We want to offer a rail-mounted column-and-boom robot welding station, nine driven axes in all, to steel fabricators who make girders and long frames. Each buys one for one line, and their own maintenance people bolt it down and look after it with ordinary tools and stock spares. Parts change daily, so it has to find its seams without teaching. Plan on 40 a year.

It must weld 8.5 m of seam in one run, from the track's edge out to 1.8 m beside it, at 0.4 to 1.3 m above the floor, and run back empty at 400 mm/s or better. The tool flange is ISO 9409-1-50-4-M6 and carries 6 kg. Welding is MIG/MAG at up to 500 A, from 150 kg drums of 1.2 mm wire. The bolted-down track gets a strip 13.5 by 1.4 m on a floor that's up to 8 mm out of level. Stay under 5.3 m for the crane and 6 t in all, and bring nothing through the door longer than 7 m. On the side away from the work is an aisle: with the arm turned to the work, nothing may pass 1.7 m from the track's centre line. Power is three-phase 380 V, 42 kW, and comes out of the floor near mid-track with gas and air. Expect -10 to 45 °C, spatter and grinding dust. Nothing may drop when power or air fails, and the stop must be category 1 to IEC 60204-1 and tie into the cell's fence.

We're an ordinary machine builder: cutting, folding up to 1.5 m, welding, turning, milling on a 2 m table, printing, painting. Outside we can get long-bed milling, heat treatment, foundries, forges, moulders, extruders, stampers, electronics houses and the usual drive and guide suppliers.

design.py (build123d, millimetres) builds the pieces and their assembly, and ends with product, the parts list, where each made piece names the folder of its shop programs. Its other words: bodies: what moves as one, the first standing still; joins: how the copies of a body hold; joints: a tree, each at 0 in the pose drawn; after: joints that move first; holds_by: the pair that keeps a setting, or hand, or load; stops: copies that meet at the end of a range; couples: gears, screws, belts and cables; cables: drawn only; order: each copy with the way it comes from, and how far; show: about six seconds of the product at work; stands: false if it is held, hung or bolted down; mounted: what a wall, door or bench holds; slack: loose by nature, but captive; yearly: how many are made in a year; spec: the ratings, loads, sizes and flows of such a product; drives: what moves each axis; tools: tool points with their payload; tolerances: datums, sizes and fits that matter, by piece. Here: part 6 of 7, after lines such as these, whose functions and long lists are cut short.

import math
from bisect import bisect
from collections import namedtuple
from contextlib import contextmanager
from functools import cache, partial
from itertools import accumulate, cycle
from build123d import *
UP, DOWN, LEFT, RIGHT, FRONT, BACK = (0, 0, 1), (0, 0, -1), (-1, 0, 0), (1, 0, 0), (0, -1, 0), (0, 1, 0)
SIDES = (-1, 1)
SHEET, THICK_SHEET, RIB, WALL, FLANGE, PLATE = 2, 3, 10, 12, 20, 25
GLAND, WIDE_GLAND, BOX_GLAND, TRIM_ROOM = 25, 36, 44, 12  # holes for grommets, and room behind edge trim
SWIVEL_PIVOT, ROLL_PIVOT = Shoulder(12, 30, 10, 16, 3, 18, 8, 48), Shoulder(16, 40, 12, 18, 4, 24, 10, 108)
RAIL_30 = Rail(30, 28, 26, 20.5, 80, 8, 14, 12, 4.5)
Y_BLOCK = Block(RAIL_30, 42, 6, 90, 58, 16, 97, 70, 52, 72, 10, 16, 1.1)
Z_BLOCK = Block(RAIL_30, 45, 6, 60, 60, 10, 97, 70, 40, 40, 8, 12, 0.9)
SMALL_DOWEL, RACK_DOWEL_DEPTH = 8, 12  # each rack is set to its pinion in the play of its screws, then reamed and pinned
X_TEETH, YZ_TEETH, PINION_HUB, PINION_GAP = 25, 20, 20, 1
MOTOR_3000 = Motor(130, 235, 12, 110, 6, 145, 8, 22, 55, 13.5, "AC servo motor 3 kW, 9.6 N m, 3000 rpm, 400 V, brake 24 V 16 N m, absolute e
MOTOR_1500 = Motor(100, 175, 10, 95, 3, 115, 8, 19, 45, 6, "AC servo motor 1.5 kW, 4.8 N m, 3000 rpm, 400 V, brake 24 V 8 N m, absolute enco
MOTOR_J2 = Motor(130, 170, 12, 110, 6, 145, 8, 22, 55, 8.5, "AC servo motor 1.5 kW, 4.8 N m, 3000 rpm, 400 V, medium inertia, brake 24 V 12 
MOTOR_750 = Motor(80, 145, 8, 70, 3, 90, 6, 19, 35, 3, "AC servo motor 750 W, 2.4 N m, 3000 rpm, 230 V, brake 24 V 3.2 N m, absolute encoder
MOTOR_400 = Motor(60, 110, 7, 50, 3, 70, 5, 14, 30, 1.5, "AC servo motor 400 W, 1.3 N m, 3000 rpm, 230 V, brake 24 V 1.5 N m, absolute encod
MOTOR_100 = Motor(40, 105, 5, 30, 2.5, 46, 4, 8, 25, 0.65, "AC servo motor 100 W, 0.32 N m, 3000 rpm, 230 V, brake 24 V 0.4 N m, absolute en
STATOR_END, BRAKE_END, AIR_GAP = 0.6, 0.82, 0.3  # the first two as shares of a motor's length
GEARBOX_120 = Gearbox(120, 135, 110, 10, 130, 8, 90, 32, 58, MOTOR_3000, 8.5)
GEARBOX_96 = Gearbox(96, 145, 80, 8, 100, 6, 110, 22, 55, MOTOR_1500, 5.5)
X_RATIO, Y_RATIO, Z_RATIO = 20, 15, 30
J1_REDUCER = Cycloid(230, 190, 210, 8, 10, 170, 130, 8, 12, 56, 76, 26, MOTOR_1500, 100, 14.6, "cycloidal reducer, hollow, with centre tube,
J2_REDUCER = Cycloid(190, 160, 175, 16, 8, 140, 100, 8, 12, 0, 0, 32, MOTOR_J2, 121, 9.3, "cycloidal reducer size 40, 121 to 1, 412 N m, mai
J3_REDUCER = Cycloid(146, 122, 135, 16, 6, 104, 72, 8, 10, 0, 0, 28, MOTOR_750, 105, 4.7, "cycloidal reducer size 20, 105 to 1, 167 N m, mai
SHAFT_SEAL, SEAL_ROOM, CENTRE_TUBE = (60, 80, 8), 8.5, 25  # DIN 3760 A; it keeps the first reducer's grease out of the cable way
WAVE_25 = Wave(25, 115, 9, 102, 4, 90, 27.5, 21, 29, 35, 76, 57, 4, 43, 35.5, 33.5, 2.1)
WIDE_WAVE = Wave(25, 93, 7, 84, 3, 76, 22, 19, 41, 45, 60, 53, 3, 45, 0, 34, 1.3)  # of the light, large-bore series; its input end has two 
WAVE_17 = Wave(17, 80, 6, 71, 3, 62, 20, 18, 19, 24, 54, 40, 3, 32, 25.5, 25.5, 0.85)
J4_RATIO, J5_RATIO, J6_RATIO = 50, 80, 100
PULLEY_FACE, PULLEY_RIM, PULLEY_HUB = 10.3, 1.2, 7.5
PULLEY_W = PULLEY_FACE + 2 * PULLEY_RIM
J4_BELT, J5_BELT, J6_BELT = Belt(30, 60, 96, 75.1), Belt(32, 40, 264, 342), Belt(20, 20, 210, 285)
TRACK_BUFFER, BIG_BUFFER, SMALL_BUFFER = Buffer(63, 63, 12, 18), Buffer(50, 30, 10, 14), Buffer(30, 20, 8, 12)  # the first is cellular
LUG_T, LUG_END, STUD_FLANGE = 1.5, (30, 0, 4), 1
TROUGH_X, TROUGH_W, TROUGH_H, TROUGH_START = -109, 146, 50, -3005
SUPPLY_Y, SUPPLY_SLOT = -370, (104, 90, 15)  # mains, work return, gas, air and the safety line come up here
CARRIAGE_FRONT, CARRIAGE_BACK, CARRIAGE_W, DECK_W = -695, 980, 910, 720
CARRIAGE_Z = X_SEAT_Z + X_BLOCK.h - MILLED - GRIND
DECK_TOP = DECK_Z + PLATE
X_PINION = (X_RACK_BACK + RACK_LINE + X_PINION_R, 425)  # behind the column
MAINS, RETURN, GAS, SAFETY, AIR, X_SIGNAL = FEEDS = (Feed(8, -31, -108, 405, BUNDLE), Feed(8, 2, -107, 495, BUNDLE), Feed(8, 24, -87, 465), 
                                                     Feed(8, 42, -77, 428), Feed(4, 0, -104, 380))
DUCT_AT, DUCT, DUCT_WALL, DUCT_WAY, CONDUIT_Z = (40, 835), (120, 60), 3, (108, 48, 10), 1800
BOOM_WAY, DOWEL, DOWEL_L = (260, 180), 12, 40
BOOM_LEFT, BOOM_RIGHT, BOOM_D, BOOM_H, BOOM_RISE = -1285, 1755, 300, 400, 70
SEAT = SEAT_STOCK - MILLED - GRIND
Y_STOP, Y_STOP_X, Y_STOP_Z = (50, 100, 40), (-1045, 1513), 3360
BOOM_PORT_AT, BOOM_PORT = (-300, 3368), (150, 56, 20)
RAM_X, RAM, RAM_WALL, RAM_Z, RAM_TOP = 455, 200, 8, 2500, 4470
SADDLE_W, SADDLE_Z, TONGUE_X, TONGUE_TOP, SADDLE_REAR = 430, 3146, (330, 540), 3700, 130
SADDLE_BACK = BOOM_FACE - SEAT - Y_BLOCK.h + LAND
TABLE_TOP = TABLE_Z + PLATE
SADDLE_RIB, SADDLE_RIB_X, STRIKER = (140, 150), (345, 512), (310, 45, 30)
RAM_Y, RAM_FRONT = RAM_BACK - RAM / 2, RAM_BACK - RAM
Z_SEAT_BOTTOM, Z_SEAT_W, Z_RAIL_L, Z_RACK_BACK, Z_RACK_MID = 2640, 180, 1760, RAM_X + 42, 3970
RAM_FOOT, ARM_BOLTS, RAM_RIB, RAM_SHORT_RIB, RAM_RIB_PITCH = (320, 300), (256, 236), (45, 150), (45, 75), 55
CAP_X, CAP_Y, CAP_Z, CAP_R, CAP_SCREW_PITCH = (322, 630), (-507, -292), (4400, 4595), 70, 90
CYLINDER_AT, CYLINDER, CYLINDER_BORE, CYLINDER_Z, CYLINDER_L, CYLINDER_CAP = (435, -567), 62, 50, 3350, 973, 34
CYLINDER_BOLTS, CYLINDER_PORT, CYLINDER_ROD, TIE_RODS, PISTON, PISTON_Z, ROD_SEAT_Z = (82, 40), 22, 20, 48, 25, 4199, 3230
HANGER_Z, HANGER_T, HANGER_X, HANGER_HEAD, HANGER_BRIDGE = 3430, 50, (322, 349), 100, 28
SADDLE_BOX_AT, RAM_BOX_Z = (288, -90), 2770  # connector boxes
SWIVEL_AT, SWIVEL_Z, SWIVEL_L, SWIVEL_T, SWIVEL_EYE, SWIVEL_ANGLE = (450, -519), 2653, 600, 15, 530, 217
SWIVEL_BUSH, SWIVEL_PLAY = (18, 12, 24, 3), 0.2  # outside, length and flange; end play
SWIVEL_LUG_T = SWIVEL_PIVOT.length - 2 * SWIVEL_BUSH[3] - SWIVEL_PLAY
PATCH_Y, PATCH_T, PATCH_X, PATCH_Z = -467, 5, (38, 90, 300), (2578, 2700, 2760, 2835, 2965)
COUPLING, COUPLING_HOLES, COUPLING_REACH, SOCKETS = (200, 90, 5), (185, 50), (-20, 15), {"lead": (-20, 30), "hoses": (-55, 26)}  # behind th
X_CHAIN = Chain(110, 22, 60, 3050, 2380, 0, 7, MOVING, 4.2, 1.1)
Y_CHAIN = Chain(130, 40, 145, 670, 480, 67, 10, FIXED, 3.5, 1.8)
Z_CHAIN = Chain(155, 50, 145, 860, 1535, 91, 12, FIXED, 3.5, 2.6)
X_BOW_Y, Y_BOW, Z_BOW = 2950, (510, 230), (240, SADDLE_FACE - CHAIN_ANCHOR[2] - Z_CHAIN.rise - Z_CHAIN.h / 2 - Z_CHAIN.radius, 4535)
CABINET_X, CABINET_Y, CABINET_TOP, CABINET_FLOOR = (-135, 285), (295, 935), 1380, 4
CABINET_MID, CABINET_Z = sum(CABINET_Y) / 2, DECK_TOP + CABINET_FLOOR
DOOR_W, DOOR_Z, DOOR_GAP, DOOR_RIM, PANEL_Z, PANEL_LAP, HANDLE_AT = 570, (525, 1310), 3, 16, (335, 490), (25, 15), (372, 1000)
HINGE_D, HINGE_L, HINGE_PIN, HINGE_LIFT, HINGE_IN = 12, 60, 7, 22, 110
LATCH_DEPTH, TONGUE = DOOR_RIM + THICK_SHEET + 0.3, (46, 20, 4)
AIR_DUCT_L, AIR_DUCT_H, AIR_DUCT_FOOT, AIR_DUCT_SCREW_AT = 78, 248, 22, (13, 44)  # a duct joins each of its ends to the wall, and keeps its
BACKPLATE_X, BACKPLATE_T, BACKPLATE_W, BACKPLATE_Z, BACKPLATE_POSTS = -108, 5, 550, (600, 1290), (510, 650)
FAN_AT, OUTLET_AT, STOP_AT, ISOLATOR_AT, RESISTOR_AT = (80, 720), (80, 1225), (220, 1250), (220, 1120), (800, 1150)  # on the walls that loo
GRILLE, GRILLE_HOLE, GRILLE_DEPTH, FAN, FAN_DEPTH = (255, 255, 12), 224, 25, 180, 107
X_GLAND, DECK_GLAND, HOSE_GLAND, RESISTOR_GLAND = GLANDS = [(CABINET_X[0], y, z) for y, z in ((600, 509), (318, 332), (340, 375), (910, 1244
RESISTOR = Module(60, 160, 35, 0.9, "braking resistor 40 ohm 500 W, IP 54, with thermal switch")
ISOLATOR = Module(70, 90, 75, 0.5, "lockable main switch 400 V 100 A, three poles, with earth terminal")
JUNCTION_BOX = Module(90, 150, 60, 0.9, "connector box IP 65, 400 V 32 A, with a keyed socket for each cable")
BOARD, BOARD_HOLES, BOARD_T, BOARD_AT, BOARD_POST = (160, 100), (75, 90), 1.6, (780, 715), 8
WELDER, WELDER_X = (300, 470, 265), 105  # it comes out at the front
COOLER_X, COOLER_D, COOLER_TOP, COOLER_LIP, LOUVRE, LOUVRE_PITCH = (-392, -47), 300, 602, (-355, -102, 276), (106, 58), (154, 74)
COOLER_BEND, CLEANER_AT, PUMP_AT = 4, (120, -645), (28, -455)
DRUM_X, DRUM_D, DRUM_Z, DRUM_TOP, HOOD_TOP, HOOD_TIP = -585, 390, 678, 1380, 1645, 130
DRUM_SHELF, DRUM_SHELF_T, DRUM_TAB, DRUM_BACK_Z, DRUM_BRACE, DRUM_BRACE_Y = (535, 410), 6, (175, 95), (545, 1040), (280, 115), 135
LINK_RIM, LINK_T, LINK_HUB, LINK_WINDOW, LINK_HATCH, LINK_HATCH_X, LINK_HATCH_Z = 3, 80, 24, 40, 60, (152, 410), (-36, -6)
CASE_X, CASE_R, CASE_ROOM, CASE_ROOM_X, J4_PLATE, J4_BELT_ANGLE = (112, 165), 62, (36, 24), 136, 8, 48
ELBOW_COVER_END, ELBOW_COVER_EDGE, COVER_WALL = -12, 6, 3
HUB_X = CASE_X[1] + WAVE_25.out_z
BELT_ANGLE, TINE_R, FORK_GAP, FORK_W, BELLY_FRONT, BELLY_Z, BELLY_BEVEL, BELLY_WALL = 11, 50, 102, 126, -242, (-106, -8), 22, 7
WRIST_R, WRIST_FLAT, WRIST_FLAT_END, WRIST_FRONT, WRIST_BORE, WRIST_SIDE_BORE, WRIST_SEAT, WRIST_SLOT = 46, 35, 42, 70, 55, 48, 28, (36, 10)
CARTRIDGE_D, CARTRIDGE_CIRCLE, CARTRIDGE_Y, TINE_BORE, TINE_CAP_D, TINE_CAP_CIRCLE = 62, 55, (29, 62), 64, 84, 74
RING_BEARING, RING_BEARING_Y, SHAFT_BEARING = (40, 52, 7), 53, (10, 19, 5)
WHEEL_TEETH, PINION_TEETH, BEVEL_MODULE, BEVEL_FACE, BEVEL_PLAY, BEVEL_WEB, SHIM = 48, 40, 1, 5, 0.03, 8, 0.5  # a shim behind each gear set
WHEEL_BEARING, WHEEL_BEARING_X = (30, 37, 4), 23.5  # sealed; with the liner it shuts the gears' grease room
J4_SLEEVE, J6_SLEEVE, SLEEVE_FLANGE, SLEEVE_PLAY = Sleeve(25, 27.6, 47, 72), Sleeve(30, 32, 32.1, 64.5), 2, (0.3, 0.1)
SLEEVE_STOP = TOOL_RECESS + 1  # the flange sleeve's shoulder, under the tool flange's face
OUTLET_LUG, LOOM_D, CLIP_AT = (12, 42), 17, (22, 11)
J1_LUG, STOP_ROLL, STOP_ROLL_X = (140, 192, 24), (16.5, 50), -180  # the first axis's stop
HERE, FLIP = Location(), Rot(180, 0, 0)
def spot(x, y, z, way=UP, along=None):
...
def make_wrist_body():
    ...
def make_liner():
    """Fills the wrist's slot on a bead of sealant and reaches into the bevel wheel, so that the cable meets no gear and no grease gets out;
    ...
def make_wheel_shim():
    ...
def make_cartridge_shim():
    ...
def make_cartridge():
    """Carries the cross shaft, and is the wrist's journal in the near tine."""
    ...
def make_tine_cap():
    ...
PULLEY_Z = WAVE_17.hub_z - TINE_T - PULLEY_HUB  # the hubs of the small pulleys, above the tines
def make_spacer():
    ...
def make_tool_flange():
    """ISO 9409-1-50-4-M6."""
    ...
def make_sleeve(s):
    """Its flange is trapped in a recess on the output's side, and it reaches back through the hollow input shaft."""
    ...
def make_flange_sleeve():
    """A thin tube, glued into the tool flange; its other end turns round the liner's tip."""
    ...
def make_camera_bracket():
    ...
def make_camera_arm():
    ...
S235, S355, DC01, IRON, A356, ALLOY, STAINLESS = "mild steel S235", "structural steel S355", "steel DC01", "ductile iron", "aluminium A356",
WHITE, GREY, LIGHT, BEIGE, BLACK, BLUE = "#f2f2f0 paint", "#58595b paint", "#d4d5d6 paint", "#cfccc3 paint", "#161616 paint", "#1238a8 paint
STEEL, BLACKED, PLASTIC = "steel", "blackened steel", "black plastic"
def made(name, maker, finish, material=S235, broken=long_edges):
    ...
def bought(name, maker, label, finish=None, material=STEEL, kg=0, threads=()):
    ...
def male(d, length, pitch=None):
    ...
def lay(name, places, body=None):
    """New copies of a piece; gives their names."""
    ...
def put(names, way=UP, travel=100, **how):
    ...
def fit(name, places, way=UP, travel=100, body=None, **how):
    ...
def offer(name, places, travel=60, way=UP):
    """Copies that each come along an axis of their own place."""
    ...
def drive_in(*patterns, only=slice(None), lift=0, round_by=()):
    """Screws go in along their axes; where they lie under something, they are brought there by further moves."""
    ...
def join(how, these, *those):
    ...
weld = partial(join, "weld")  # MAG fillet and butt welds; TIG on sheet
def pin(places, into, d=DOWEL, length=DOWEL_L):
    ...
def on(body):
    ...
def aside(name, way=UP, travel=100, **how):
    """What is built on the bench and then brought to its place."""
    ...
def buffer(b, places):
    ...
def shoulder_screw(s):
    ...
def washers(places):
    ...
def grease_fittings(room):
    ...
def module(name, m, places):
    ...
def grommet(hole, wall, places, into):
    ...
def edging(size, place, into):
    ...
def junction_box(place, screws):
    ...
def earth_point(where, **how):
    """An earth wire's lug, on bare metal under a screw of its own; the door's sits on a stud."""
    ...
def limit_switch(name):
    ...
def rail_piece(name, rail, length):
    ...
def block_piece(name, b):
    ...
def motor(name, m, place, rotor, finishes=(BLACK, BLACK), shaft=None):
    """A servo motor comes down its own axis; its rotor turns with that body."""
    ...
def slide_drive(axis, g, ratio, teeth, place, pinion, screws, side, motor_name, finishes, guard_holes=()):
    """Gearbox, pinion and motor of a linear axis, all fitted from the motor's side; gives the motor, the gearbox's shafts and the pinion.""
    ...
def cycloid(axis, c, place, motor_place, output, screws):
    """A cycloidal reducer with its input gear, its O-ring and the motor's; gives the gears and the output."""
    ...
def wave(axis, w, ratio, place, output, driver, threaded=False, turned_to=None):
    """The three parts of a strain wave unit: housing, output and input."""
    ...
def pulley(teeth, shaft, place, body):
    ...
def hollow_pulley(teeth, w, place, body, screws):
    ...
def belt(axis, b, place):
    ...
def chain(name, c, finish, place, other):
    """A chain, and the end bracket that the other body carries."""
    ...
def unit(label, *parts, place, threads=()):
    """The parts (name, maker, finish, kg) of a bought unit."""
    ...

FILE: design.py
# ---- Saddle and ram ----
with on("saddle"):
    for place_ in FRONT_BLOCKS + TOP_BLOCKS:
        fit(block_piece("Y block", Y_BLOCK), place_, path=[[BOOM_RIGHT - 90 - point(place_)[0], 0, 0], [120 * v for v in heading(place_)]])
    with aside("saddle", FRONT, 450):
        plate_ = fit(made("Saddle plate", make_saddle_plate, WHITE, S355), SADDLE)
        table = weld(fit(made("Saddle table", make_saddle_table, WHITE, S355), TABLE, BACK), plate_)
        weld(fit(made("Saddle rib", make_saddle_rib, WHITE), [standing(x, SADDLE_BACK, TABLE_TOP, BACK) for x in SADDLE_RIB_X], UP, 200), plate_, table)
        STRIKER_COPY = weld(fit(made("Striker", make_striker, WHITE), spot(RAM_X, SADDLE_BACK, Y_STOP_Z, BACK), DOWN, 300), plate_)
        weld(offer(made("Chain anchor", make_z_anchor, WHITE), Z_ANCHOR), plate_)
        weld(fit(made("Lock lug", make_lock_lug, WHITE), SADDLE_LUG, FRONT), plate_)
        Z_MOTOR, Z_GEARS, Z_WHEEL = slide_drive("Z", GEARBOX_120, Z_RATIO, YZ_TEETH, Z_GEARBOX, Z_PINION_PLACE, Z_GEARBOX_SCREWS, RIGHT, "Slide motor", (LIGHT, BLACK))
        for name in ("Y switch", "Z lower switch", "Z upper switch"):
            limit_switch(name)
        TOP_STOP_COPY = offer(made("Top stop", make_top_stop, BLACKED, S355), SADDLE_STOP)
        drive_in(SADDLE_STOP_SCREWS)
        with on("ram"), aside("ram", FRONT, 200):
            tube = fit(made("Ram tube", make_ram_tube, WHITE, S355), RAM_TUBE)
            ram_seat = weld(offer(made("Ram seat", make_z_seat, WHITE, S355, seat_sides(SEAT)), Z_SEAT), tube)
            RAM_FOOT_COPY = weld(fit(made("Ram foot", make_ram_foot, WHITE, S355), RAM_BASE, DOWN), tube)
            for way, name, rib in ((FRONT, "Ram rib", RAM_RIB), (LEFT, "Ram rib", RAM_RIB), (RIGHT, "Ram short rib", RAM_SHORT_RIB), (BACK, "Ram short rib", RAM_SHORT_RIB)):
                places_ = [standing(RAM_X + way[0] * RAM / 2 + way[1] * u, RAM_Y + way[1] * RAM / 2 + way[0] * u, RAM_Z, way) for u in row(3, RAM_RIB_PITCH)]
                weld(fit(made(name, partial(make_ram_rib, rib), WHITE), places_, way), tube, RAM_FOOT_COPY)
            weld(fit(made("Stop backing", make_stop_backing, WHITE, S355), BACKING, UP, 150), tube)
            weld(fit(made("Ram lid", make_ram_lid, WHITE), RAM_LID), tube)
            weld(fit(made("Rod bracket", make_rod_bracket, WHITE), ROD_PLACE * Pos(0, 0, -FLANGE), FRONT), tube)
            lug = weld(fit(made("Swivel lug", make_swivel_lug, WHITE), SWIVEL_LUG, FRONT), tube)
            weld(fit("Lock lug", RAM_LUG, RIGHT), tube)
            weld(fit(made("Connector plate", make_connector_plate, LIGHT), PATCH, LEFT), tube)
            bush = bought("Swivel bush", partial(make_flanged_bush, SWIVEL_PIVOT.d, *SWIVEL_BUSH), "flanged sintered bush {} x {} x {}, flange {} x {}".format(SWIVEL_PIVOT.d, *SWIVEL_BUSH), "bronze", "sintered bronze", 0.016)
            join("press", offer(bush, [SWIVEL_LUG * FLIP, SWIVEL_LUG * Pos(0, 0, SWIVEL_LUG_T)], 12), lug)
            offer(bought("Pack coupling", make_coupling, "insulated bulkhead coupling for a 500 A hose pack, with gas and water", "#cfcfcf plastic", "PA6-GF30", 0.6), COUPLING_PLACE, 30)
            drive_in(COUPLING_SCREWS)
            pin([p * FLIP * Pos(0, 0, -DOWEL_L / 2) for p in ARM_DOWELS], RAM_FOOT_COPY)
            offer(rail_piece("Z rail", RAIL_30, Z_RAIL_L), Z_RAILS)
            Z_RACK_COPY = offer("Rack", Z_RACK)
            offer("Switch cam", Z_CAMS)
            drive_in(Z_RAIL_SCREWS, Z_RACK_SCREWS, Z_CAM_SCREWS)
            pin(Z_RACK_DOWELS, ram_seat, SMALL_DOWEL)
            for places_ in (Z_BLOCKS[:2], Z_BLOCKS[2:]):
                fit(block_piece("Z block", Z_BLOCK), places_, UP, RAM_TOP - point(places_[0])[2] + 80, "saddle")
            offer(made("Drop stop", make_drop_stop, BLACK, S355), DROP_STOP_PLACE)
            offer("Top stop", RAM_STOP)
            drive_in(DROP_STOP_SCREWS, RAM_STOP_SCREWS)
            Z_BUFFERS = buffer(SMALL_BUFFER, DROP_BUFFER) + buffer(SMALL_BUFFER, TOP_BUFFER)
            junction_box(RAM_BOX, RAM_BOX_SCREWS)
            earth_point("ram")
        with aside("cylinder hanger", LEFT, 300):
            hanger_ = fit(made("Cylinder hanger", make_hanger, WHITE), HANGER)
            weld(fit(made("Cylinder stay", make_stay, WHITE), STAY_PLACE), hanger_)
        drive_in(Z_BLOCK_SCREWS, HANGER_SCREWS)
        Y_MOTOR, Y_GEARS, Y_WHEEL = slide_drive("Y", GEARBOX_96, Y_RATIO, YZ_TEETH, Y_GEARBOX, Y_PINION_PLACE, Y_GEARBOX_SCREWS, BACK, "Y motor", (BLACK, BLACK), Y_GUARD_HOLES)
        fit(made("Motor guard", make_y_guard, WHITE, DC01), Y_GEARBOX, path=[[0, 0, 330], [200, 0, 0]])
        drive_in(Y_GUARD_SCREWS)
    SADDLE_COPY = plate_
    drive_in(FRONT_BLOCK_SCREWS, TOP_BLOCK_SCREWS)
    junction_box(SADDLE_BOX, SADDLE_BOX_SCREWS)
    earth_point("saddle")
    label = f"tie-rod air cylinder SC{CYLINDER_BORE} with intermediate flange, stroke {CYLINDER_L - 2 * CYLINDER_CAP - PISTON}, 6 bar"
    put(lay(bought("Cylinder", make_cylinder_body, label, "#e2e3e4 paint", "aluminium", 3), CYLINDER_PLACE)
        + lay(bought("Piston rod", make_cylinder_rod, label, "chrome", STEEL, 2.7, male(16, 45, 1.5)), ROD_PLACE, "ram"), FRONT, 150)
    fit(made("Top bracket", make_top_bracket, WHITE), TOP_BRACKET_PLACE, UP, 60)
    drive_in(CYLINDER_SCREWS, TOP_BRACKET_SCREWS)
    fit(made("Chain driver", make_y_driver, WHITE), Y_DRIVER, BACK)
    drive_in(Y_DRIVER_SCREWS)
    put(chain("Y chain", Y_CHAIN, "#e6e6e6 plastic", Y_CHAIN_PLACE, "carriage"), RIGHT, 1800)
    drive_in(Y_CHAIN_SCREWS)
with on("carriage"):
    fit(made("End cover", make_end_cover, WHITE, DC01), END_COVERS, FRONT)
    fit(made("End hood", make_end_hood, WHITE, DC01), END_HOODS)
    drive_in(END_COVER_SCREWS, END_HOOD_SCREWS, Y_ANCHOR_SCREWS)
with on("ram"):
    for k in (1, 2):  # the second locks the first
        fit(bought("Rod nut", partial(make_nut, 16, 24, 8), "ISO4035 M16x1.5"), ROD_PLACE * Pos(0, 0, -FLANGE - 8 * k), DOWN, 40)
    with aside("ram cap", UP, 250):
        wrap = fit(made("Cap wrap", make_cap_wrap, WHITE, DC01), RAM_LID)
        for x, way in ((CAP_X[0], LEFT), (CAP_X[1] - SHEET, RIGHT)):
            weld(fit(made("Cap cheek", make_cap_cheek, WHITE, DC01), spot(x, sum(CAP_Y) / 2, RAM_TOP, RIGHT), way), wrap)
    drive_in(CAP_SCREWS)
    with aside("ram chain", path=[[0, -12, 0], [-300, 0, 0]]):
        put(chain("Z chain", Z_CHAIN, "#111111 plastic", Z_CHAIN_PLACE, "saddle"))
        fit(made("Chain bracket", make_z_bracket, WHITE), Z_BRACKET, DOWN)
        drive_in(Z_CHAIN_SCREWS)
    drive_in(Z_BRACKET_SCREWS)
with on("saddle"):
    drive_in(Z_ANCHOR_SCREWS)

# ---- Arm, built on the bench from the turret to the tool flange ----
with aside("arm", DOWN, 150):
    with on("turret"):
        TURRET_COPY = fit(made("Turret", make_turret, WHITE, IRON), ARM)
        seal_ = bought("J1 shaft seal", partial(make_shaft_seal, *SHAFT_SEAL), "rotary shaft seal {} x {} x {}, type A, nbr".format(*SHAFT_SEAL), "black rubber", "rubber", 0.039)
        join("press", offer(seal_, SEAL_SEAT * Pos(0, 0, -SEAL_ROOM)), TURRET_COPY)
        J1_GEARS = cycloid("J1", J1_REDUCER, J1_SEAT, J1_MOTOR, "ram", J1_CASE_SCREWS)
        J1_BY = motor("J1 motor", MOTOR_1500, J1_MOTOR, "J1 rotor", ("#3c3c3c paint",) * 2)
        J2_GEARS = cycloid("J2", J2_REDUCER, J2_SEAT, J2_MOTOR, "upper arm", J2_CASE_SCREWS)
        J2_BY = motor("J2 motor", MOTOR_J2, J2_MOTOR, "J2 rotor")
        guide = fit(made("Conduit guide", make_guide, WHITE), GUIDE_PLACE, DOWN)
        drive_in(J1_MOTOR_SCREWS, J2_MOTOR_SCREWS, GUIDE_SCREWS)
        grommet(GLAND, THICK_SHEET, GUIDE_PLACE * GUIDE_EYE, guide)
        J2_BUFFER = buffer(BIG_BUFFER, TURRET_BUFFER)
        grease_fittings("J1")
        grease_fittings("J2")
    with on("ram"):
        fit(made("Arm base", make_arm_base, BLACK, IRON), ARM)
        grommet(BOX_GLAND, THICK_SHEET, over([BOX_LID * Pos(0, 0, THICK_SHEET)], BOX_GLANDS), fit(made("Box lid", make_box_lid, BLACK), BOX_LID))
        drive_in(J1_HUB_SCREWS, BOX_LID_SCREWS)
        label = "polyurethane buffer roll {1} x {0} x {2}".format(*STOP_ROLL, ROLL_PIVOT.length)
        J1_BUFFER = offer(bought("Stop roll", partial(make_ring, *STOP_ROLL, ROLL_PIVOT.length), label, "#3a3a3a rubber", "rubber", 0.085), ROLL_PLACE)
        offer(shoulder_screw(ROLL_PIVOT), ROLL_PLACE, 70)
    with on("upper arm"), aside("upper arm", BACK, 120):
        LINK_COPY = fit(made("Upper arm", make_upper_arm, WHITE, IRON), LINK)
        grommet(WIDE_GLAND, THICK_SHEET, over(LINK_HATCHES, [Pos(0, 0, THICK_SHEET)]), offer(made("Harness hatch", make_link_hatch, WHITE), LINK_HATCHES))
        drive_in(LINK_HATCH_SCREWS)
        J3_BUFFER = buffer(BIG_BUFFER, LINK_BUFFER)
    with on("elbow"), aside("elbow", FRONT, 100):
        ELBOW_COPY = fit(made("Elbow", make_elbow, WHITE, A356), J3)
        J3_GEARS = cycloid("J3", J3_REDUCER, J3_SEAT, J3_MOTOR, "upper arm", J3_CASE_SCREWS)
        J3_BY = motor("J3 motor", MOTOR_750, J3_MOTOR, "J3 rotor")
        J4_UNIT = put(wave("J4", WAVE_25, J4_RATIO, J4_SEAT, "forearm", "J4 input"), heading(J4_SEAT), 60)
        drive_in(J3_MOTOR_SCREWS, J4_CASE_SCREWS)
        grease_fittings("J3")
        J4_LARGE = hollow_pulley(J4_BELT.large, WAVE_25, J4_SEAT, "J4 input", J4_PULLEY_SCREWS)
        with aside("J4 drive", heading(J4_BACK), 40):
            fit(made("J4 motor plate", make_j4_plate, WHITE, ALLOY), J4_BACK)
            J4_BY = motor("J4 motor", MOTOR_400, J4_MOTOR, "J4 rotor", shaft=J4_SHAFT)
            drive_in(J4_MOTOR_SCREWS)
            J4_SMALL = pulley(J4_BELT.small, MOTOR_400.shaft, J4_SHAFT * FLIP * Pos(0, 0, J4_PLATE + CASE_X[1] - CASE_X[0] - WAVE_25.hub_z - PULLEY_W - PULLEY_HUB), "J4 rotor")
        J4_BELT_COPY = belt("J4", J4_BELT, J4_SEAT * Rot(0, 0, -J4_BELT_ANGLE) * Pos(0, 0, -WAVE_25.hub_z - PULLEY_W / 2))
        drive_in(J4_PLATE_SCREWS)
        grommet(WIDE_GLAND, COVER_WALL, J4 * spot(ELBOW_COVER_END, 0, 0, LEFT), offer(made("Elbow cover", make_elbow_cover, WHITE, "PA12"), ELBOW_COVER, 130))
        drive_in(ELBOW_COVER_SCREWS)
        with on("forearm"):
            offer(made("Forearm sleeve", partial(make_sleeve, J4_SLEEVE), PLASTIC, "PA12"), J4_SEAT * Pos(0, 0, WAVE_25.out_z), J4_SLEEVE.length + 10)
            fit(made("Forearm", make_forearm, WHITE, A356), FORK, heading(FORK, RIGHT), 40)
            drive_in(J4_HUB_SCREWS)
            J5_UNIT = put(wave("J5", WAVE_17, J5_RATIO, J5_SEAT, "wrist", "J5 input", True, J5_OUTPUT), path=[[0, -35, 0], [120 * v for v in heading(FORK, RIGHT)]])
            drive_in(J5_CASE_SCREWS)
            J5_LARGE = hollow_pulley(J5_BELT.large, WAVE_17, J5_SEAT, "J5 input", J5_PULLEY_SCREWS)
        with on("wrist"):
            fit(made("Wrist body", make_wrist_body, WHITE, ALLOY), WRIST, path=[[0, -2.5, 0], [130 * v for v in heading(WRIST, RIGHT)]])
            drive_in(J5_HUB_SCREWS)
            BEVELS = f"straight bevel {{}}, module {BEVEL_MODULE}, {{}} teeth, hardened, lapped with its mate"
            with aside("J6 unit", heading(J6_SEAT), 90):
                J6_UNIT = put(wave("J6", WIDE_WAVE, J6_RATIO, J6_SEAT, "flange", "J6 input"))
                with on("J6 input"):
                    offer(made("Wheel shim", make_wheel_shim, STEEL, STAINLESS), WHEEL_SHIM, 20, DOWN)
                    taps = female(BEVEL_SCREWS.d, BEVEL_SCREWS.length, over([WHEEL.inverse()], BEVEL_SCREWS.places))
                    BEVEL_WHEEL = offer(bought("Bevel wheel", make_bevel_wheel, BEVELS.format("wheel", WHEEL_TEETH), BLACKED, STEEL, 0.14, taps), WHEEL, 40, DOWN)
                    drive_in(BEVEL_SCREWS)
                    label, (bore_, od_, width_) = "thin section ball bearing 6706, 30 x 37 x 4, sealed", WHEEL_BEARING
                    outer = lay(bought("Wheel bearing outer ring", partial(make_ring, bore_ + 3.5, od_, width_), label, STEEL, STEEL, 0.005), WHEEL * Pos(0, 0, WHEEL_BEARING_X))
                liner_ring = lay(bought("Wheel bearing inner ring", partial(make_ring, bore_, bore_ + 3, width_), label, STEEL, STEEL, 0.004), WHEEL * Pos(0, 0, WHEEL_BEARING_X))
                put(join("press", outer, BEVEL_WHEEL) + liner_ring, heading(WHEEL, DOWN), 30)
            drive_in(J6_CASE_SCREWS)
            join("glue", fit(made("Cable liner", make_liner, WHITE, "PA12"), WRIST, heading(WRIST, LEFT), 85), liner_ring)
            drive_in(LINER_SCREWS, lift=70)
            with aside("cross shaft", FRONT, 80):
                cartridge = fit(made("Cartridge", make_cartridge, BLACKED, "steel C45"), CROSS)
                offer(made("Cartridge shim", make_cartridge_shim, STEEL, STAINLESS), CROSS * Pos(0, 0, WRIST_FLAT), 20, DOWN)
                outer = bought("Shaft bearing outer ring", partial(make_ring, 13.4, *SHAFT_BEARING[1:]), "BEARING 6800")
                inner = bought("Shaft bearing inner ring", partial(make_ring, SHAFT_BEARING[0], 12.9, SHAFT_BEARING[2]), "BEARING 6800")
                first, second = CROSS * Pos(0, 0, CARTRIDGE_Y[0]), CROSS * Pos(0, 0, CARTRIDGE_Y[1] - SHAFT_BEARING[2])
                with aside("pinion shaft", BACK, 80):
                    BEVEL_PINION = fit(bought("Bevel pinion", make_bevel_pinion, BEVELS.format("pinion shaft", PINION_TEETH), BLACKED, STEEL, 0.08), CROSS, body="cross shaft")
                    put(join("press", lay(outer, first), cartridge) + join("press", lay(inner, first, "cross shaft"), BEVEL_PINION), FRONT, 70)
                put(join("press", lay(outer, second), cartridge) + join("press", lay(inner, second, "cross shaft"), BEVEL_PINION), FRONT, 45)  # by a sleeve that bears on both rings
                fit(made("Spacer", make_spacer, BLACKED, "steel C45"), CROSS * Pos(0, 0, CARTRIDGE_Y[1]), FRONT, 40, "cross shaft")
            drive_in(CARTRIDGE_SCREWS)
            grease_fittings("wrist")
        with on("forearm"):
            with aside("tine cap", FRONT, 60):
                cap = fit(made("Tine cap", make_tine_cap, "aluminium", ALLOY), TINES[-1])
                label, (bore_, od_, width_) = "thin section ball bearing 6808, 40 x 52 x 7, sealed", RING_BEARING
                outer = lay(bought("Wrist bearing outer ring", partial(make_ring, bore_ + 6.5, od_, width_), label, STEEL, STEEL, 0.02), CROSS * Pos(0, 0, RING_BEARING_Y))
                inner = lay(bought("Wrist bearing inner ring", partial(make_ring, bore_, bore_ + 6, width_), label, STEEL, STEEL, 0.015), CROSS * Pos(0, 0, RING_BEARING_Y), "wrist")
                put(join("press", outer, cap) + join("press", inner, cartridge), BACK, 30)
            drive_in(TINE_CAP_SCREWS)
            J6_LARGE = pulley(J6_BELT.large, MOTOR_100.shaft, CROSS * Pos(0, 0, FORK_W / 2 + PULLEY_Z), "cross shaft")
            WRIST_DRIVES = {}
            for s, axis in ((1, "J5"), (-1, "J6")):
                with aside(f"{axis} drive", heading(TINES[s]), 130):
                    fit(made("Motor plate", make_motor_plate, "aluminium", ALLOY), WRIST_MOTOR_PLATES[s])
                    by = motor("Wrist motor", MOTOR_100, WRIST_SOCKETS[s], f"{axis} rotor", shaft=WRIST_MOTORS[s])
                    drive_in(WRIST_MOTOR_SCREWS[s])
                    small = pulley(WRIST_BELTS[s].small, MOTOR_100.shaft, WRIST_MOTOR_PLATES[s] * Pos(0, 0, PULLEY_Z), f"{axis} rotor")
                drive_in(WRIST_PLATE_SCREWS[s])
                WRIST_DRIVES[axis] = by, small, belt(axis, WRIST_BELTS[s], TINES[s] * Pos(0, 0, PULLEY_Z + PULLEY_HUB + PULLEY_W / 2))
            for s, name in zip(SIDES, ("Near side cover", "Far side cover")):
                offer(made(name, partial(make_side_cover, s), WHITE, "PA12"), SIDE_COVERS[s] * ON_THE_BED[s].inverse())
            drive_in(SIDE_COVER_SCREWS)
        with on("flange"):
            with aside("tool flange", heading(TOOL_FACE), J6_SLEEVE.length + 10):
                FLANGE_COPY = fit(made("Tool flange", make_tool_flange, STEEL, STAINLESS), TOOL_FACE)
                pin(TOOL_DOWEL, FLANGE_COPY, 6, 12)
                join("glue", offer(made("Flange sleeve", make_flange_sleeve, STEEL, STAINLESS), TOOL_FACE * Pos(0, 0, -SLEEVE_STOP - J6_SLEEVE.length), 20, DOWN), FLANGE_COPY)
            drive_in(TOOL_SCREWS)
        with aside("wire feeder", FRONT, 150):
            fit(bought("Feeder", make_feeder, "wire feeder, four rolls on a plate that is insulated from its case, 24 V 100 W with encoder", BLACK, STEEL, 4.2, female(6, 12, FEEDER_HOLES) + female(16, 18, [FEEDER_OUTLET])), FEEDER)
            label, place_ = "torch connector with current lug in an insulating housing, M16", FEEDER * FEEDER_OUTLET
            put(lay(bought("Feeder outlet", make_feeder_outlet, label, "brass", "brass", 0.3, male(16, 14)), place_)
                + lay(bought("Outlet housing", make_outlet_housing, label, "#d4d5d6 plastic", "PA6-GF30", 0.04), place_), heading(place_), 30)
            fit(made("Feeder arm", make_feeder_arm, WHITE, "phenolic laminate"), FEEDER_ARM, BACK)
            washers(FEEDER_SCREWS.places)
            drive_in(FEEDER_SCREWS)
        washers(FEEDER_ARM_SCREWS.places[:1])
        offer(bought("Loom clip", make_loom_clip, f"rubber-lined P-clip DIN 3016 for {LOOM_D} mm", "zinc steel", STEEL, 0.012), LOOM_CLIP)
        drive_in(FEEDER_ARM_SCREWS)
    with on("upper arm"):
        drive_in(J2_HUB_SCREWS, J3_HUB_SCREWS)
        for c, name in ((J2_REDUCER, "Shoulder cap"), (J3_REDUCER, "Elbow cap")):
            offer(made(name, partial(make_hub_cap, c), WHITE), LINK_CAPS[c])
        drive_in(LINK_CAP_SCREWS)
with on("ram"):
    for k, place_ in enumerate(ARM_SCREWS.places):
        drive_in(ARM_SCREWS, only=slice(k, k + 1), round_by=[[0, 3 * (point(place_)[1] - RAM_Y), 0]])
with on("swivel"):
    with aside("swivel arm", heading(SWIVEL, RIGHT)):
        fit(made("Swivel arm", make_swivel_arm, WHITE), SWIVEL)
        offer(bought("Eye bolt", make_eye_bolt, "eye bolt DIN 580 M10", "zinc steel", STEEL, 0.11, male(10, 17)), SWIVEL * Pos(SWIVEL_EYE, 0) * FLIP, 30)
    offer(shoulder_screw(SWIVEL_PIVOT), SWIVEL * Pos(0, 0, SWIVEL_T))
with on("flange"):
    label = "MIG/MAG robot torch 500 A, water-cooled, with collision sensor and endless rotary joint for current, gas, water and signals"
    put(unit(label, ("Torch mount", make_torch_mount, BLACK, 0.9), ("Torch neck", make_torch_neck, "#8c8c8c paint", 0.55), place=TOOL, threads=female(5, 10, MOUNT_HOLES))
        + lay(bought("Rotary joint spindle", make_spindle, label, "brass", "brass", 0.35), TOOL_FACE, "rotary joint")
        + unit(label, ("Torch nozzle", make_torch_nozzle, "#8c8c8c paint", 0.08), place=TORCH_TIP), heading(TOOL, RIGHT), 40)
    drive_in(TORCH_SCREWS)
    fit(made("Camera bracket", make_camera_bracket, WHITE), TOOL, heading(TOOL, DOWN))
    drive_in(MOUNT_SCREWS)
    with aside("seam camera", heading(TOOL, RIGHT)):
        fit(bought("Seam camera", make_camera, "laser seam camera 24 V 8 W", BLACK, "aluminium", 0.55, female(5, 10, CAMERA_HOLES)), CAMERA_PLACE)
        fit(made("Camera arm", make_camera_arm, BLACK), TOOL, heading(CAMERA_PLACE))
        drive_in(CAMERA_SCREWS)
    drive_in(CAMERA_ARM_SCREWS)

# ---- Cabinet and welding equipment ----
with on("carriage"):
    thread = [{"male": False, "d": 22, "pitch": 1.5, "from": [0, 0, 0], "to": [0, 0, 6]}]
    panel_nut = bought("Panel nut", partial(make_nut, 22, 27, 6), "panel nut M22 x 1.5", "zinc steel", STEEL, 0.01, thread)
    with aside("cabinet", path=[[0, 10, 0], [0, 0, 25], [0, 800, 0]]):
        floor = fit(made("Cabinet floor", make_cabinet_floor, BEIGE), CABINET_FLOOR_PLACE)
        shell = weld(fit(made("Cabinet shell", make_cabinet_shell, BEIGE, DC01), CABINET), floor)
        places_ = [p * Pos(0, 0, -BACKPLATE_T - BACKPLATE_GAP) for p in BACKPLATE_SCREWS.places]
        taps = male(5, 10) + female(5, 10, [Pos(0, 0, BACKPLATE_GAP)])
        offer(bought("Plate spacer", partial(make_standoff, 10, 5, BACKPLATE_GAP, 10), f"hexagon spacer M5 x {BACKPLATE_GAP}", "zinc steel", STEEL, 0.015, taps), places_, 20)
        offer(bought("Spacer nut", partial(make_nut, 5, 8, 6.2), "ISO7040 M5"), [p * Pos(0, 0, -SHEET) * FLIP for p in places_], 20)
        module("Braking resistor", RESISTOR, RESISTOR_PLACE)
        drive_in(RESISTOR_SCREWS)
        offer("Spacer nut", [p * Pos(0, 0, -2 - SHEET) * FLIP for p in RESISTOR_SCREWS.places], 20)
        FRAME_COPY = weld(fit(made("Cabinet frame", make_cabinet_frame, BEIGE, DC01), CABINET_FRONT, RIGHT), shell, floor)
        places_ = [p * Pos(0, 0, -2 * SHEET) * FLIP for p in PANEL_SCREWS.places]
        weld(offer(bought("Weld nut", partial(make_nut, 5, 9, 4), "weld nut DIN 929 M5", BEIGE, STEEL, 0.002, female(5, 4, [Pos(0, 0, 4)])), places_, 20), FRAME_COPY)
        KEEPER_COPY = weld(fit(made("Door keeper", make_keeper, BEIGE, DC01), KEEPER, UP, 450), FRAME_COPY)
        weld(fit(made("Roof bar", make_roof_bar, BEIGE), ROOF_BARS), shell)
        earth_point("shell", round_by=[[0, -100, 0], [0, 0, 100]])
        grommet(GLAND, SHEET, [spot(*at, LEFT) for at in GLANDS], shell)
        edging(DUCT_WAY, spot(DUCT_AT[0], CABINET_Y[0] + SHEET, DUCT_AT[1], BACK), shell)
        join("snap", offer(bought("Outlet filter", partial(make_grille, False), "outlet grille with filter mat, IP 54", "#cfccc3 plastic", "ABS", 0.6), OUTLET_PLACE), shell)
        with on("door"), aside("door", RIGHT):
            DOOR_COPY = fit(made("Door", make_door, BEIGE, DC01), DOOR)
            stud_ = bought("Earth stud", make_earth_stud, "weld stud M6 x 16, ISO 13918 PT, steel 4.8, copper plated", "copper", S235, 0.003, [male(6, 16)[0] | {"from": [0, 0, 2], "to": [0, 0, 16]}])
            weld(offer(stud_, EARTHS["door"] * Pos(0, 0, -STUD_FLANGE), 25), DOOR_COPY)
            earth_point("door")
            offer(bought("Earth nut", partial(make_nut, 6, 10, 7), "ISO7040 M6"), EARTHS["door"] * Pos(0, 0, LUG_T), 25)
            label = "quarter-turn latch with key lock, lever handle and spring detents"
            LATCH_COPIES = put(lay(bought("Latch housing", make_latch_housing, label, "zinc steel", "zinc", 0.04, male(22, LATCH_DEPTH - 0.1, 1.5)), HANDLE)
                               + lay(bought("Door handle", make_handle, label, "#8c8c8c plastic", "PA6-GF30", 0.06, female(6, 14, [SPINDLE_END])), HANDLE, "latch"), RIGHT)
            offer(panel_nut, HANDLE * Pos(0, 0, -SHEET - 6), 40, DOWN)
        for place_ in HINGES:  # welded with the door in its place
            label = f"weld-on lift-off hinge {HINGE_D} x {HINGE_L} with flags"
            put(weld(lay(bought("Hinge lower half", partial(make_hinge, -1), label, BEIGE, STEEL, 0.038), place_), FRAME_COPY)
                + weld(lay(bought("Hinge upper half", partial(make_hinge, 1), label, BEIGE, STEEL, 0.025), place_, "door"), DOOR_COPY), RIGHT)
        with on("latch"):
            fit(bought("Door tongue", make_tongue, "latch tongue for an 8 mm square", "zinc steel", STEEL, 0.03), HANDLE, path=[[-40, 0, 0], [0, 30, 0], [0, 0, 450]])
            drive_in(TONGUE_SCREW, round_by=[[0, 0, 450]])
    fit(bought("Cable entry", make_cable_entry, "split cable entry frame with strain relief grommets", PLASTIC, "PA6-GF30", 0.15), ENTRY_PLACE, path=[[0, 0, 30], [150, 0, 0], [0, 0, 1150]])
    drive_in(CABINET_SCREWS, ENTRY_SCREWS)
    fit(bought("Welding inverter", partial(make_unit, *WELDER), "MIG/MAG welding inverter 500 A, 400 V, 24 kW", "#30343a paint", STEEL, 38), WELDER_PLACE, UP, 1200)
    drive_in(WELDER_SCREWS)
    for s, place_ in zip(SIDES, AIR_DUCTS):
        with aside(f"air duct {s}", path=[[0, 0, WELDER[2] + 10], [0, -s * AIR_DUCT_L, 0], [0, 0, 900]]):
            grommet(GLAND, SHEET, place_ * AIR_DUCT_GLAND, fit(made("Air duct", make_air_duct, BEIGE, DC01), place_))
    drive_in(AIR_DUCT_SCREWS)
    with aside("switchgear", UP, 850):
        fit(made("Mounting plate", make_backplate, "zinc steel"), BACKPLATE)
        for name, (m, spots) in MODULES.items():
            module(name, m, [BACKPLATE_FACE * Pos(*at) for at in spots])
        places_ = [p * Pos(0, 0, -BOARD_T - BOARD_POST) for p in BOARD_SCREWS.places]
        offer(bought("Board spacer", partial(make_standoff, 5.5, 3, BOARD_POST, 4), f"hexagon spacer M3 x {BOARD_POST}", "brass", "brass", 0.002, male(3, 4) + female(3, 6, [Pos(0, 0, BOARD_POST)])), places_, 20)
        offer(made("Brake board", make_brake_board, "green", "FR4"), BOARD_PLACE)
        drive_in(MODULE_SCREWS, BOARD_SCREWS)
    drive_in(BACKPLATE_SCREWS, round_by=[[220, 0, 0], [0, 0, 850]])
    join("snap", offer(bought("Fan", partial(make_grille, True), "filter fan 230 V 40 W, 230 m3/h, IP 54", "#cfccc3 plastic", "ABS", 2), FAN_PLACE, FAN_DEPTH + 20), shell)
    offer(bought("Stop button", partial(make_panel_control, 40, 34, 30), "emergency stop button, two channels, 24 V", "#c81e1e plastic", "PC", 0.15, male(22, 30, 1.5)), STOP_PLACE)
    offer(panel_nut, STOP_PLACE * Pos(0, 0, -SHEET - 6), 50, DOWN)
    offer(bought("Isolator", partial(make_panel_control, 60, 30, 30), "lockable handle for a main switch", PLASTIC, "PC", 0.1, male(22, 30, 1.5)), ISOLATOR_PLACE)
    taps = [thread[0] | {"from": [0, 0, -SHEET], "to": [0, 0, -32]}]
    fit(bought("Isolator body", make_isolator_body, ISOLATOR.label, "#9a9da0 plastic", "PA6-GF30", ISOLATOR.kg, taps), ISOLATOR_PLACE, path=[[0, -60, 0], [0, 0, 350]])
    with aside("lower panel", RIGHT):
        panel_ = fit(made("Lower panel", make_lower_panel, BEIGE, DC01), LOWER_PANEL)
        weld(fit(made("Door sill", make_sill, BEIGE, DC01), CABINET_FRONT * Pos(0, DOOR_Z[0] - SILL_H / 2), LEFT), panel_)
    fit(made("Cabinet roof", make_roof, BEIGE, DC01), ROOF)
    drive_in(PANEL_SCREWS, ROOF_SCREWS)
    fit(bought("Torch cooler", partial(make_unit, *COOLER), "water cooler 230 V 300 W, 1.5 kW cooling", "#6a6a68 paint", STEEL, 16), COOLER_PLACE, FRONT, 400)
    drive_in(COOLER_SCREWS)
    with aside("cooler hood", FRONT, 400):
        hood = fit(made("Cooler hood", make_cooler_hood, BEIGE, DC01), Pos(sum(COOLER_X) / 2, CARRIAGE_FRONT + COOLER_D / 2, DECK_TOP))
        weld(offer(made("Cooler front", make_cooler_front, BEIGE, DC01, with_windows), COOLER_FRONT), hood)
    drive_in(COOLER_HOOD_SCREWS)
    put(unit("central lubrication pump 24 V 30 W, 2 l", ("Oil pump", make_pump_body, LIGHT, 2.5), ("Oil pump head", make_pump_head, BLACK, 1), place=PUMP), UP, 350)
    taps = female(4, 13, GUARD_HOLES + CATCH_HOLES)
    put(unit("torch cleaning station with wire cutter, 24 V, air 6 bar", ("Torch cleaner", make_cleaner_stand, BLUE, 11), ("Cleaner guard", make_cleaner_guard, "#9a9a9a paint", 1), ("Cleaner tray", make_cleaner_tray, "#8a8a8a paint", 0.6), place=CLEANER, threads=taps), FRONT, 200)
    drive_in(PUMP_SCREWS, CLEANER_SCREWS, GUARD_SCREWS)
    with aside("drum shelf", LEFT, 200):
        back_ = fit(made("Shelf back", make_shelf_back, GREY), SHELF_BACK)
        shelf = weld(fit(made("Drum shelf", make_drum_shelf, GREY), Pos(SHELF_X, 0, DRUM_Z - DRUM_SHELF_T), LEFT), back_)
        weld(fit(made("Shelf brace", make_shelf_brace, GREY), [spot(SHELF_X, s * DRUM_BRACE_Y, DRUM_Z - DRUM_SHELF_T, FRONT, LEFT) for s in SIDES], DOWN, 150), back_, shelf)
    drive_in(SHELF_SCREWS, only=slice(3), round_by=[[0, -65, 0], [-700, 0, 0]])
    drive_in(SHELF_SCREWS, only=slice(3, None), round_by=[[0, 65, 0], [-700, 0, 0]])
    label, place_ = "welding wire 1.2 mm in a 150 kg drum", Pos(DRUM_X, 0, DRUM_Z)
    drum = put(unit(label, ("Drum chime", make_drum_chime, GREY, 1.5), ("Wire drum", make_drum, "#c8965a paint", 5), ("Wire coil", make_wire_coil, "copper", 150), place=place_), path=[[0, 0, 135], [-480, 0, 0]])
    join("rests", join("crimp", drum[:1], drum[1:2]), shelf)  # a strap through the shelf's tabs holds it too, and is left out
    join("rests", drum[2:] + fit(bought("Drum hood", make_drum_hood, "pay-off hood for a wire drum", "chrome", STEEL, 2), Pos(DRUM_X, 0, DRUM_TOP)), drum[1:2])


# ======== Cables, hoses and the wire's conduit ========
def cable(d, *legs, finish="black rubber", bend=4):
    """Runs through the corners of its legs, each (body, frame, corner, ...), and rounds them to so many diameters, or to a corner's fourth number."""
    stations = [(body, Vector(point(frame, *c[:3]))) for body, frame, *corners in legs for c in corners]
    radii = [c[3] if c[3:] else bend * d for _, _, *corners in legs for c in corners]
    runs = [b - a for (_, a), (_, b) in zip(stations, stations[1:])]
    room = [run.length * (0.98 if k in (0, len(runs) - 1) else 0.49) for k, run in enumerate(runs)]
    marks = [(*stations[0], runs[0])]
    for k, (body, at) in enumerate(stations[1:-1]):
        cut = min(max(radii[k + 1] * math.tan(math.radians(runs[k].get_angle(runs[k + 1])) / 2), 8), room[k], room[k + 1])
        start = at - runs[k].normalized() * cut
        marks += [(body, start, runs[k])] * ((start - marks[-1][1]).length > 8) + [(body, at + runs[k + 1].normalized() * cut, runs[k + 1])]
    marks.append((*stations[-1], runs[-1]))
    return {"d": d, "finish": finish, "through": [[body, [round(v, 1) for v in at], [round(v, 3) for v in way.normalized()]] for body, at, way in marks]}


def plugged(body, m, place, clear):
    """The last leg to a motor's socket; one cable carries its power, brake and encoder."""
    z = STATOR_END * m.length - m.frame / 6
    return body, place, (plug_height(m) + clear, 0, z), (plug_height(m), 0, z)


def on_module(m, place, end=-1, side=0, out=0):
    return tuple(point(place, side, end * (m.h / 2 - 16), m.d + out))


def terminal(name, k=0, end=-1, side=0):
    m, spots = MODULES[name]
    return on_module(m, BACKPLATE_FACE * Pos(*spots[k]), end, side)


def before(at, x):
    return x, at[1], at[2]


def link(d, a, b, x=150):
    """A lead between two terminals in the cabinet."""
    return cable(d, ("carriage", HERE, a, before(a, x), before(b, x), b))


def in_chain(c, place, moving, side=0):
    """Where a cable passes one end of a chain."""
    return point(place, -(c.moving if moving else c.fixed), c.radius if moving else -c.radius, side)


def bow(body, c, place, side=0):
    return body, place, *((c.radius, s * c.radius, side, c.radius) for s in SIDES)


def to_the_saddle(line, x, turn=0):
    """Up the column, out of the boom's back and through the boom's chain, each in a lane of its own."""
    y, side = line.y, line.boom
    (_, lane, low), (end, _, high), port = in_chain(Y_CHAIN, Y_CHAIN_PLACE, False, side), in_chain(Y_CHAIN, Y_CHAIN_PLACE, True, side), BOOM_PORT_AT[0] + 1.2 * side
    return [("carriage", HERE, (x, y, BOOM_PORT_AT[1]), (port, y, BOOM_PORT_AT[1]), (port, lane, low + 4), (0, lane, low)), bow("saddle", Y_CHAIN, Y_CHAIN_PLACE, side),
            ("saddle", HERE, (end - 120 - turn + side, lane, high), (end - 120 - turn + side, 60 - turn / 2, high))]


def through_the_duct(line, x, z, *corners):
    return ("carriage", HERE, *corners, (x, line.y, z)), *to_the_saddle(line, x)


def to_the_ram(line, down_to, low=0):
    (x, back, _), (_, front, _) = (in_chain(Z_CHAIN, Z_CHAIN_PLACE, moving, line.ram) for moving in (False, True))
    return [("saddle", HERE, (x, back, SADDLE_TERMINALS - low)), bow("ram", Z_CHAIN, Z_CHAIN_PLACE, line.ram), ("ram", HERE, (x, front, down_to))]


def to_the_coupling(line, socket):
    return *to_the_ram(line, PATCH_Z[2]), ("ram", COUPLING_PLACE, (SOCKETS[socket][0], 0, -62), (SOCKETS[socket][0], 0, COUPLING_REACH[0]))


def from_the_coupling(socket, lane):
    return ("ram", COUPLING_PLACE, (SOCKETS[socket][0], 0, COUPLING_REACH[1]), (SOCKETS[socket][0], 0, 45)), *through_the_base(BOX_GLANDS[1], lane, 62)


def out_of_the_saddle_box(x, y, height):
    return "saddle", SADDLE_BOX, (x, y, JUNCTION_BOX.d), (x, y, height - TABLE_TOP)


def out_of_the_ram_box(lane):
    side, low = -point(BOX_GLANDS[0])[1] - lane.dy, -JUNCTION_BOX.h / 2
    return ("ram", RAM_BOX, (side, low, 35), (side, low - 35, 35)), *through_the_base(BOX_GLANDS[0], lane, 100)


def through_the_base(gland, lane, above):
    """Through the lid of the base's box and down the first axis, each in its own part of the bore."""
    return ("ram", BOX_LID * gland, (lane.dx, lane.dy, above), (lane.dx, lane.dy, lane.z)), ("ram", ARM, (lane.x, lane.y, lane.z)), ("turret", ARM, (lane.x, lane.y, lane.out))


def through_the_link():
    """With a loop at its upper hatch for the second axis, and one at its lower hatch for the third."""
    upper, lower = LINK_HATCH_X
    return [("turret", ARM, (-80, -110, -440), (-60, -80, -640)), ("upper arm", LINK, (upper + 125, -10, -150), (upper, 0, -150), (upper, 0, LINK_MID), (lower, 0, LINK_MID), (lower, 0, -200)),
            ("elbow", J3, (-102, -134, 138), (-117, -41, 81))]


def from_the_clip(dx, dz, drop):
    return "elbow", LOOM_CLIP, (CLIP_AT[0] + dx, -7, CLIP_AT[1] + dz), (CLIP_AT[0] + dx, -drop, CLIP_AT[1] + dz)


def to_the_wrist(s):
    y, z = 5 * s, -8.2
    return cable(5, from_the_clip(5, -3 * s, 110), ("elbow", J4, (-54 - 2 * s, -31, -22), (-46, y, -19), (-19, y, z), (CASE_X[0], y, z)), ("forearm", J4, (HUB_X + 15, y, z)), plugged("forearm", MOTOR_100, WRIST_SOCKETS[s], 28))


def along_the_deck(lane, source, *corners):
    x, y, z = DECK_GLAND
    return cable(6, ("carriage", HERE, source, before(source, 120), (120, y + lane, 595), (-85, y + lane, 595), (-85, y + lane, z), (-353, y + lane, z), (-353, y - 100, z + lane), (-353, -365, z + lane), *corners))


def along_the_track(feed):
    """From the floor duct through the track's chain to the cabinet's floor."""
    low, high = (in_chain(X_CHAIN, X_CHAIN_PLACE, moving, feed.lane) for moving in (False, True))
    return [("frame", HERE, (low[0], SUPPLY_Y + 15, 0), (low[0], SUPPLY_Y + 15, low[2])), bow("carriage", X_CHAIN, X_CHAIN_PLACE, feed.lane),
            ("carriage", HERE, (high[0], high[1] - 10, high[2]), rising(feed, high[2]))]


def rising(feed, z):
    return feed.x, feed.y, z


def into_the_welder(feed, **look):
    return cable(feed.d, *along_the_track(feed), ("carriage", HERE, rising(feed, 420), (WELDER_X - WELDER[0] / 2, feed.y, 420)), **look)


def past_the_column(lane, rise):
    _, y, z = HOSE_GLAND
    return (-353 - lane, y + lane, z + rise), (-353 - lane, -365 - lane, z + rise)


def earthed(where, body, *legs):
    """A green and yellow wire that ends in one of the lugs."""
    return cable(6, *legs, (body, EARTHS[where], (LUG_END[0] + 45, 0, LUG_END[2] + 3), LUG_END), finish="#9acd32 rubber")


def from_the_earth_bar(side, x, *corners, end=-1):
    at = terminal("Branch breakers", end=end, side=side)
    return "carriage", HERE, at, before(at, x), *corners


def to_a_switch(name, y, *corners):
    return cable(4, out_of_the_saddle_box(30, y, SWITCH_RUN), ("saddle", HERE, *corners[:-1]), ("saddle", SWITCHES[name].place, *corners[-1]), finish=PALE)


PALE, ORANGE, YELLOW, HOSE = "#cfcfcf rubber", "#d86a1a rubber", "#d8c01a rubber", "#b4bcc6 plastic"
BOARD_INLET, BOARD_OUTLET = (tuple(point(BOARD_PLACE, x, 30, BOARD_T)) for x in (-66, 12))
WELDER_TOP, SADDLE_EDGE = CABINET_Z + WELDER[2], RAM_X + SADDLE_W / 2 + 12
SADDLE_TERMINALS, SWITCH_RUN, AIR_RUN = TABLE_TOP + 40, TABLE_TOP + 95, HANGER_Z + HANGER_T + 8
Route = namedtuple("Route", "d y boom ram", defaults=[0])  # where it rises in the column, and its lanes in the two chains
CONDUIT, EARTH, LEAD, HOSES = Route(10, -70, -48, -55), Route(6, -55, -38, 55), Route(18, -35, -24, -33), Route(13, -12, -7, -12)
HARNESS, SADDLE_LOOM, AIR_LINE = Route(23, 14, 13, 14), Route(19, 42, 35), Route(8, 65, 50)
Lane = namedtuple("Lane", "dx dy z x y out")  # its place in a gland, its height in the arm's base, its place in the first axis's bore and where it turns away
J1_LANE, J2_LANE, LOOM_LANE = Lane(2, 13, -32, -15, -4, -380), Lane(-9, -15, -7, 14, -14, -230), Lane(-10, -1, -19, 0, -15, -250)
LEAD_LANE, HOSES_LANE, TIGHT = Lane(-11, -2, -26, 15, 1, -250), Lane(-5, 13, -17, 5, 17, -250), 3.2
OVER_WELDER = WELDER_TOP + 24
CABLES = [
    cable(MAINS.d, *along_the_track(MAINS), ("carriage", HERE, rising(MAINS, 500), (-85, MAINS.y, OVER_WELDER + 12), (ISOLATOR_AT[0], MAINS.y, OVER_WELDER + 12)),
          ("carriage", ISOLATOR_PLACE, (0, OVER_WELDER + 12 - ISOLATOR_AT[1], -40), (0, -ISOLATOR.h / 2, -40))),
    into_the_welder(RETURN),
    cable(SAFETY.d, *along_the_track(SAFETY), ("carriage", HERE, rising(SAFETY, OVER_WELDER), (170, 580, OVER_WELDER + 30), before(terminal("Controller", side=30), 170), terminal("Controller", side=30)), finish=YELLOW),
    # Earth wires
    earthed("track", "frame", ("frame", HERE, (TROUGH_X - 30, SUPPLY_Y - 30, 0))),
    earthed("deck", "carriage", from_the_earth_bar(20, 25, (25, 690, 610), (-90, 690, 590))),
    earthed("shell", "carriage", from_the_earth_bar(50, 40, (175, 830, 880), (175, 830, 1280), end=1)),
    earthed("door", "door", from_the_earth_bar(65, 200, (245, 860, 700), end=1)),
    earthed("saddle", "saddle", from_the_earth_bar(35, 90, (90, 470, DUCT_AT[1] - 15), (-5, 440, DUCT_AT[1] - 15), (-5, EARTH.y, DUCT_AT[1] - 15), end=1), *to_the_saddle(EARTH, -5), ("saddle", HERE, (-40, 10, TABLE_TOP + 7))),
    earthed("ram", "ram", ("saddle", SADDLE_BOX, (Z_BOW[0] + EARTH.ram - SADDLE_BOX_AT[0], -JUNCTION_BOX.h / 2, 40)), *to_the_ram(EARTH, PATCH_Z[4])),
    # In the cabinet: main switch, breakers and welder; then the 400 V and the 230 V drives, each over both contactors
    cable(16, ("carriage", ISOLATOR_PLACE, (ISOLATOR.w / 2, 0, -40), (90, 0, -40)), ("carriage", HERE, (140, 880, 960), before(terminal("Breaker", end=1), 140), terminal("Breaker", end=1))),
    link(16, terminal("Breaker"), terminal("Branch breakers", side=-62), 100),
    cable(16, ("carriage", HERE, terminal("Branch breakers", side=-30), before(terminal("Branch breakers", side=-30), 50), (50, terminal("Branch breakers", side=-30)[1], WELDER_TOP))),
    link(10, terminal("Branch breakers", end=1, side=-40), terminal("Contactor", side=-12), 65), link(10, terminal("Contactor", end=1, side=-12), terminal("Contactor", 1, side=-12), 78),
    link(10, terminal("Contactor", 1, 1, -12), terminal("Mains filter", end=1), 100), link(10, terminal("Mains filter"), terminal("Large drive", 2, side=-25), 190),
    *(link(10, terminal("Large drive", k, 1, 10), terminal("Large drive", k + 1, 1, -10), 125) for k in range(4)),
    link(6, terminal("Branch breakers", end=1, side=-20), terminal("Contactor", side=14), 40), link(6, terminal("Contactor", end=1, side=14), terminal("Contactor", 1, side=14), 52),
    link(6, terminal("Contactor", 1, 1, 14), terminal("Small drive", 3, 1, 12), 75), *(link(6, terminal("Small drive", k, 1, 2), terminal("Small drive", k + 1, 1, -2), 75) for k in range(3)),
    cable(6, ("carriage", HERE, terminal("Large drive", 4, 1, 25), before(terminal("Large drive", 4, 1, 25), 115), before(RESISTOR_GLAND, 115), before(RESISTOR_GLAND, -205),
              on_module(RESISTOR, RESISTOR_PLACE, 1, out=35), on_module(RESISTOR, RESISTOR_PLACE, 1))),
    # 24 V, the brakes over their relay, the safety module's outputs, the stop button and the fan
    link(6, terminal("Branch breakers", end=1, side=-62), terminal("Power supply", end=1), 45), link(6, terminal("Power supply", side=-15), terminal("Controller", side=-60), 60),
    link(6, terminal("Power supply", end=1, side=15), terminal("Brake relay", end=1), 35), link(6, terminal("Brake relay"), BOARD_INLET, -5), link(8, BOARD_OUTLET, terminal("Large drive", 4, side=-25), 165),

    link(6, terminal("Controller", end=1), terminal("Large drive", 3), 115), link(5, terminal("Controller", side=75), terminal("Contactor", 1, 1), 30), link(5, terminal("Controller", side=15), terminal("Brake relay", end=1, side=8), 28),
    cable(5, ("carriage", HERE, terminal("Controller", end=1, side=50), before(terminal("Controller", end=1, side=50), 160)), ("carriage", STOP_PLACE, (0, 0, -70), (0, 0, -30))),
    cable(5, ("carriage", HERE, terminal("Branch breakers", side=8), before(terminal("Branch breakers", side=8), FAN_AT[0])), ("carriage", FAN_PLACE, (0, 0, -FAN_DEPTH - 30), (0, 0, -FAN_DEPTH))),
    # Track motor, its limit switch, cooler, oil pump and torch cleaner
    cable(11, ("carriage", HERE, terminal("Large drive", 4), before(terminal("Large drive", 4), 135), (135, 811, 600), (60, X_GLAND[1], 600), (-85, X_GLAND[1], 600), (-85, *X_GLAND[1:])),
          plugged("carriage", MOTOR_3000, X_GEARBOX * Pos(0, 0, GEARBOX_120.length), X_GLAND[1] - X_PINION[1] - plug_height(MOTOR_3000)), finish=ORANGE),
    cable(X_SIGNAL.d, ("carriage", SWITCHES["X switch"].place, (-5, -SWITCHES["X switch"].h / 2, 15), (-5, -80, 15)),
          ("carriage", HERE, (0, X_SIGNAL.y, CARRIAGE_Z - 8), rising(X_SIGNAL, CARRIAGE_Z - 8), rising(X_SIGNAL, 585), (150, 560, 600), before(terminal("Controller"), 150), terminal("Controller")), finish=PALE),
    along_the_deck(-7, terminal("Branch breakers"), (-300, -365, DECK_GLAND[2] - 7), (-300, -425, DECK_GLAND[2] - 7)),
    along_the_deck(0, terminal("Power supply"), (PUMP_AT[0] - 30, -365, DECK_GLAND[2]), (PUMP_AT[0] - 30, PUMP_AT[1] + 42, DECK_GLAND[2])),
    along_the_deck(7, terminal("Power supply", side=15), (CLEANER_AT[0] + 30, -365, DECK_GLAND[2] + 7), (CLEANER_AT[0] + 30, CLEANER_AT[1] + 32, DECK_GLAND[2] + 7)),
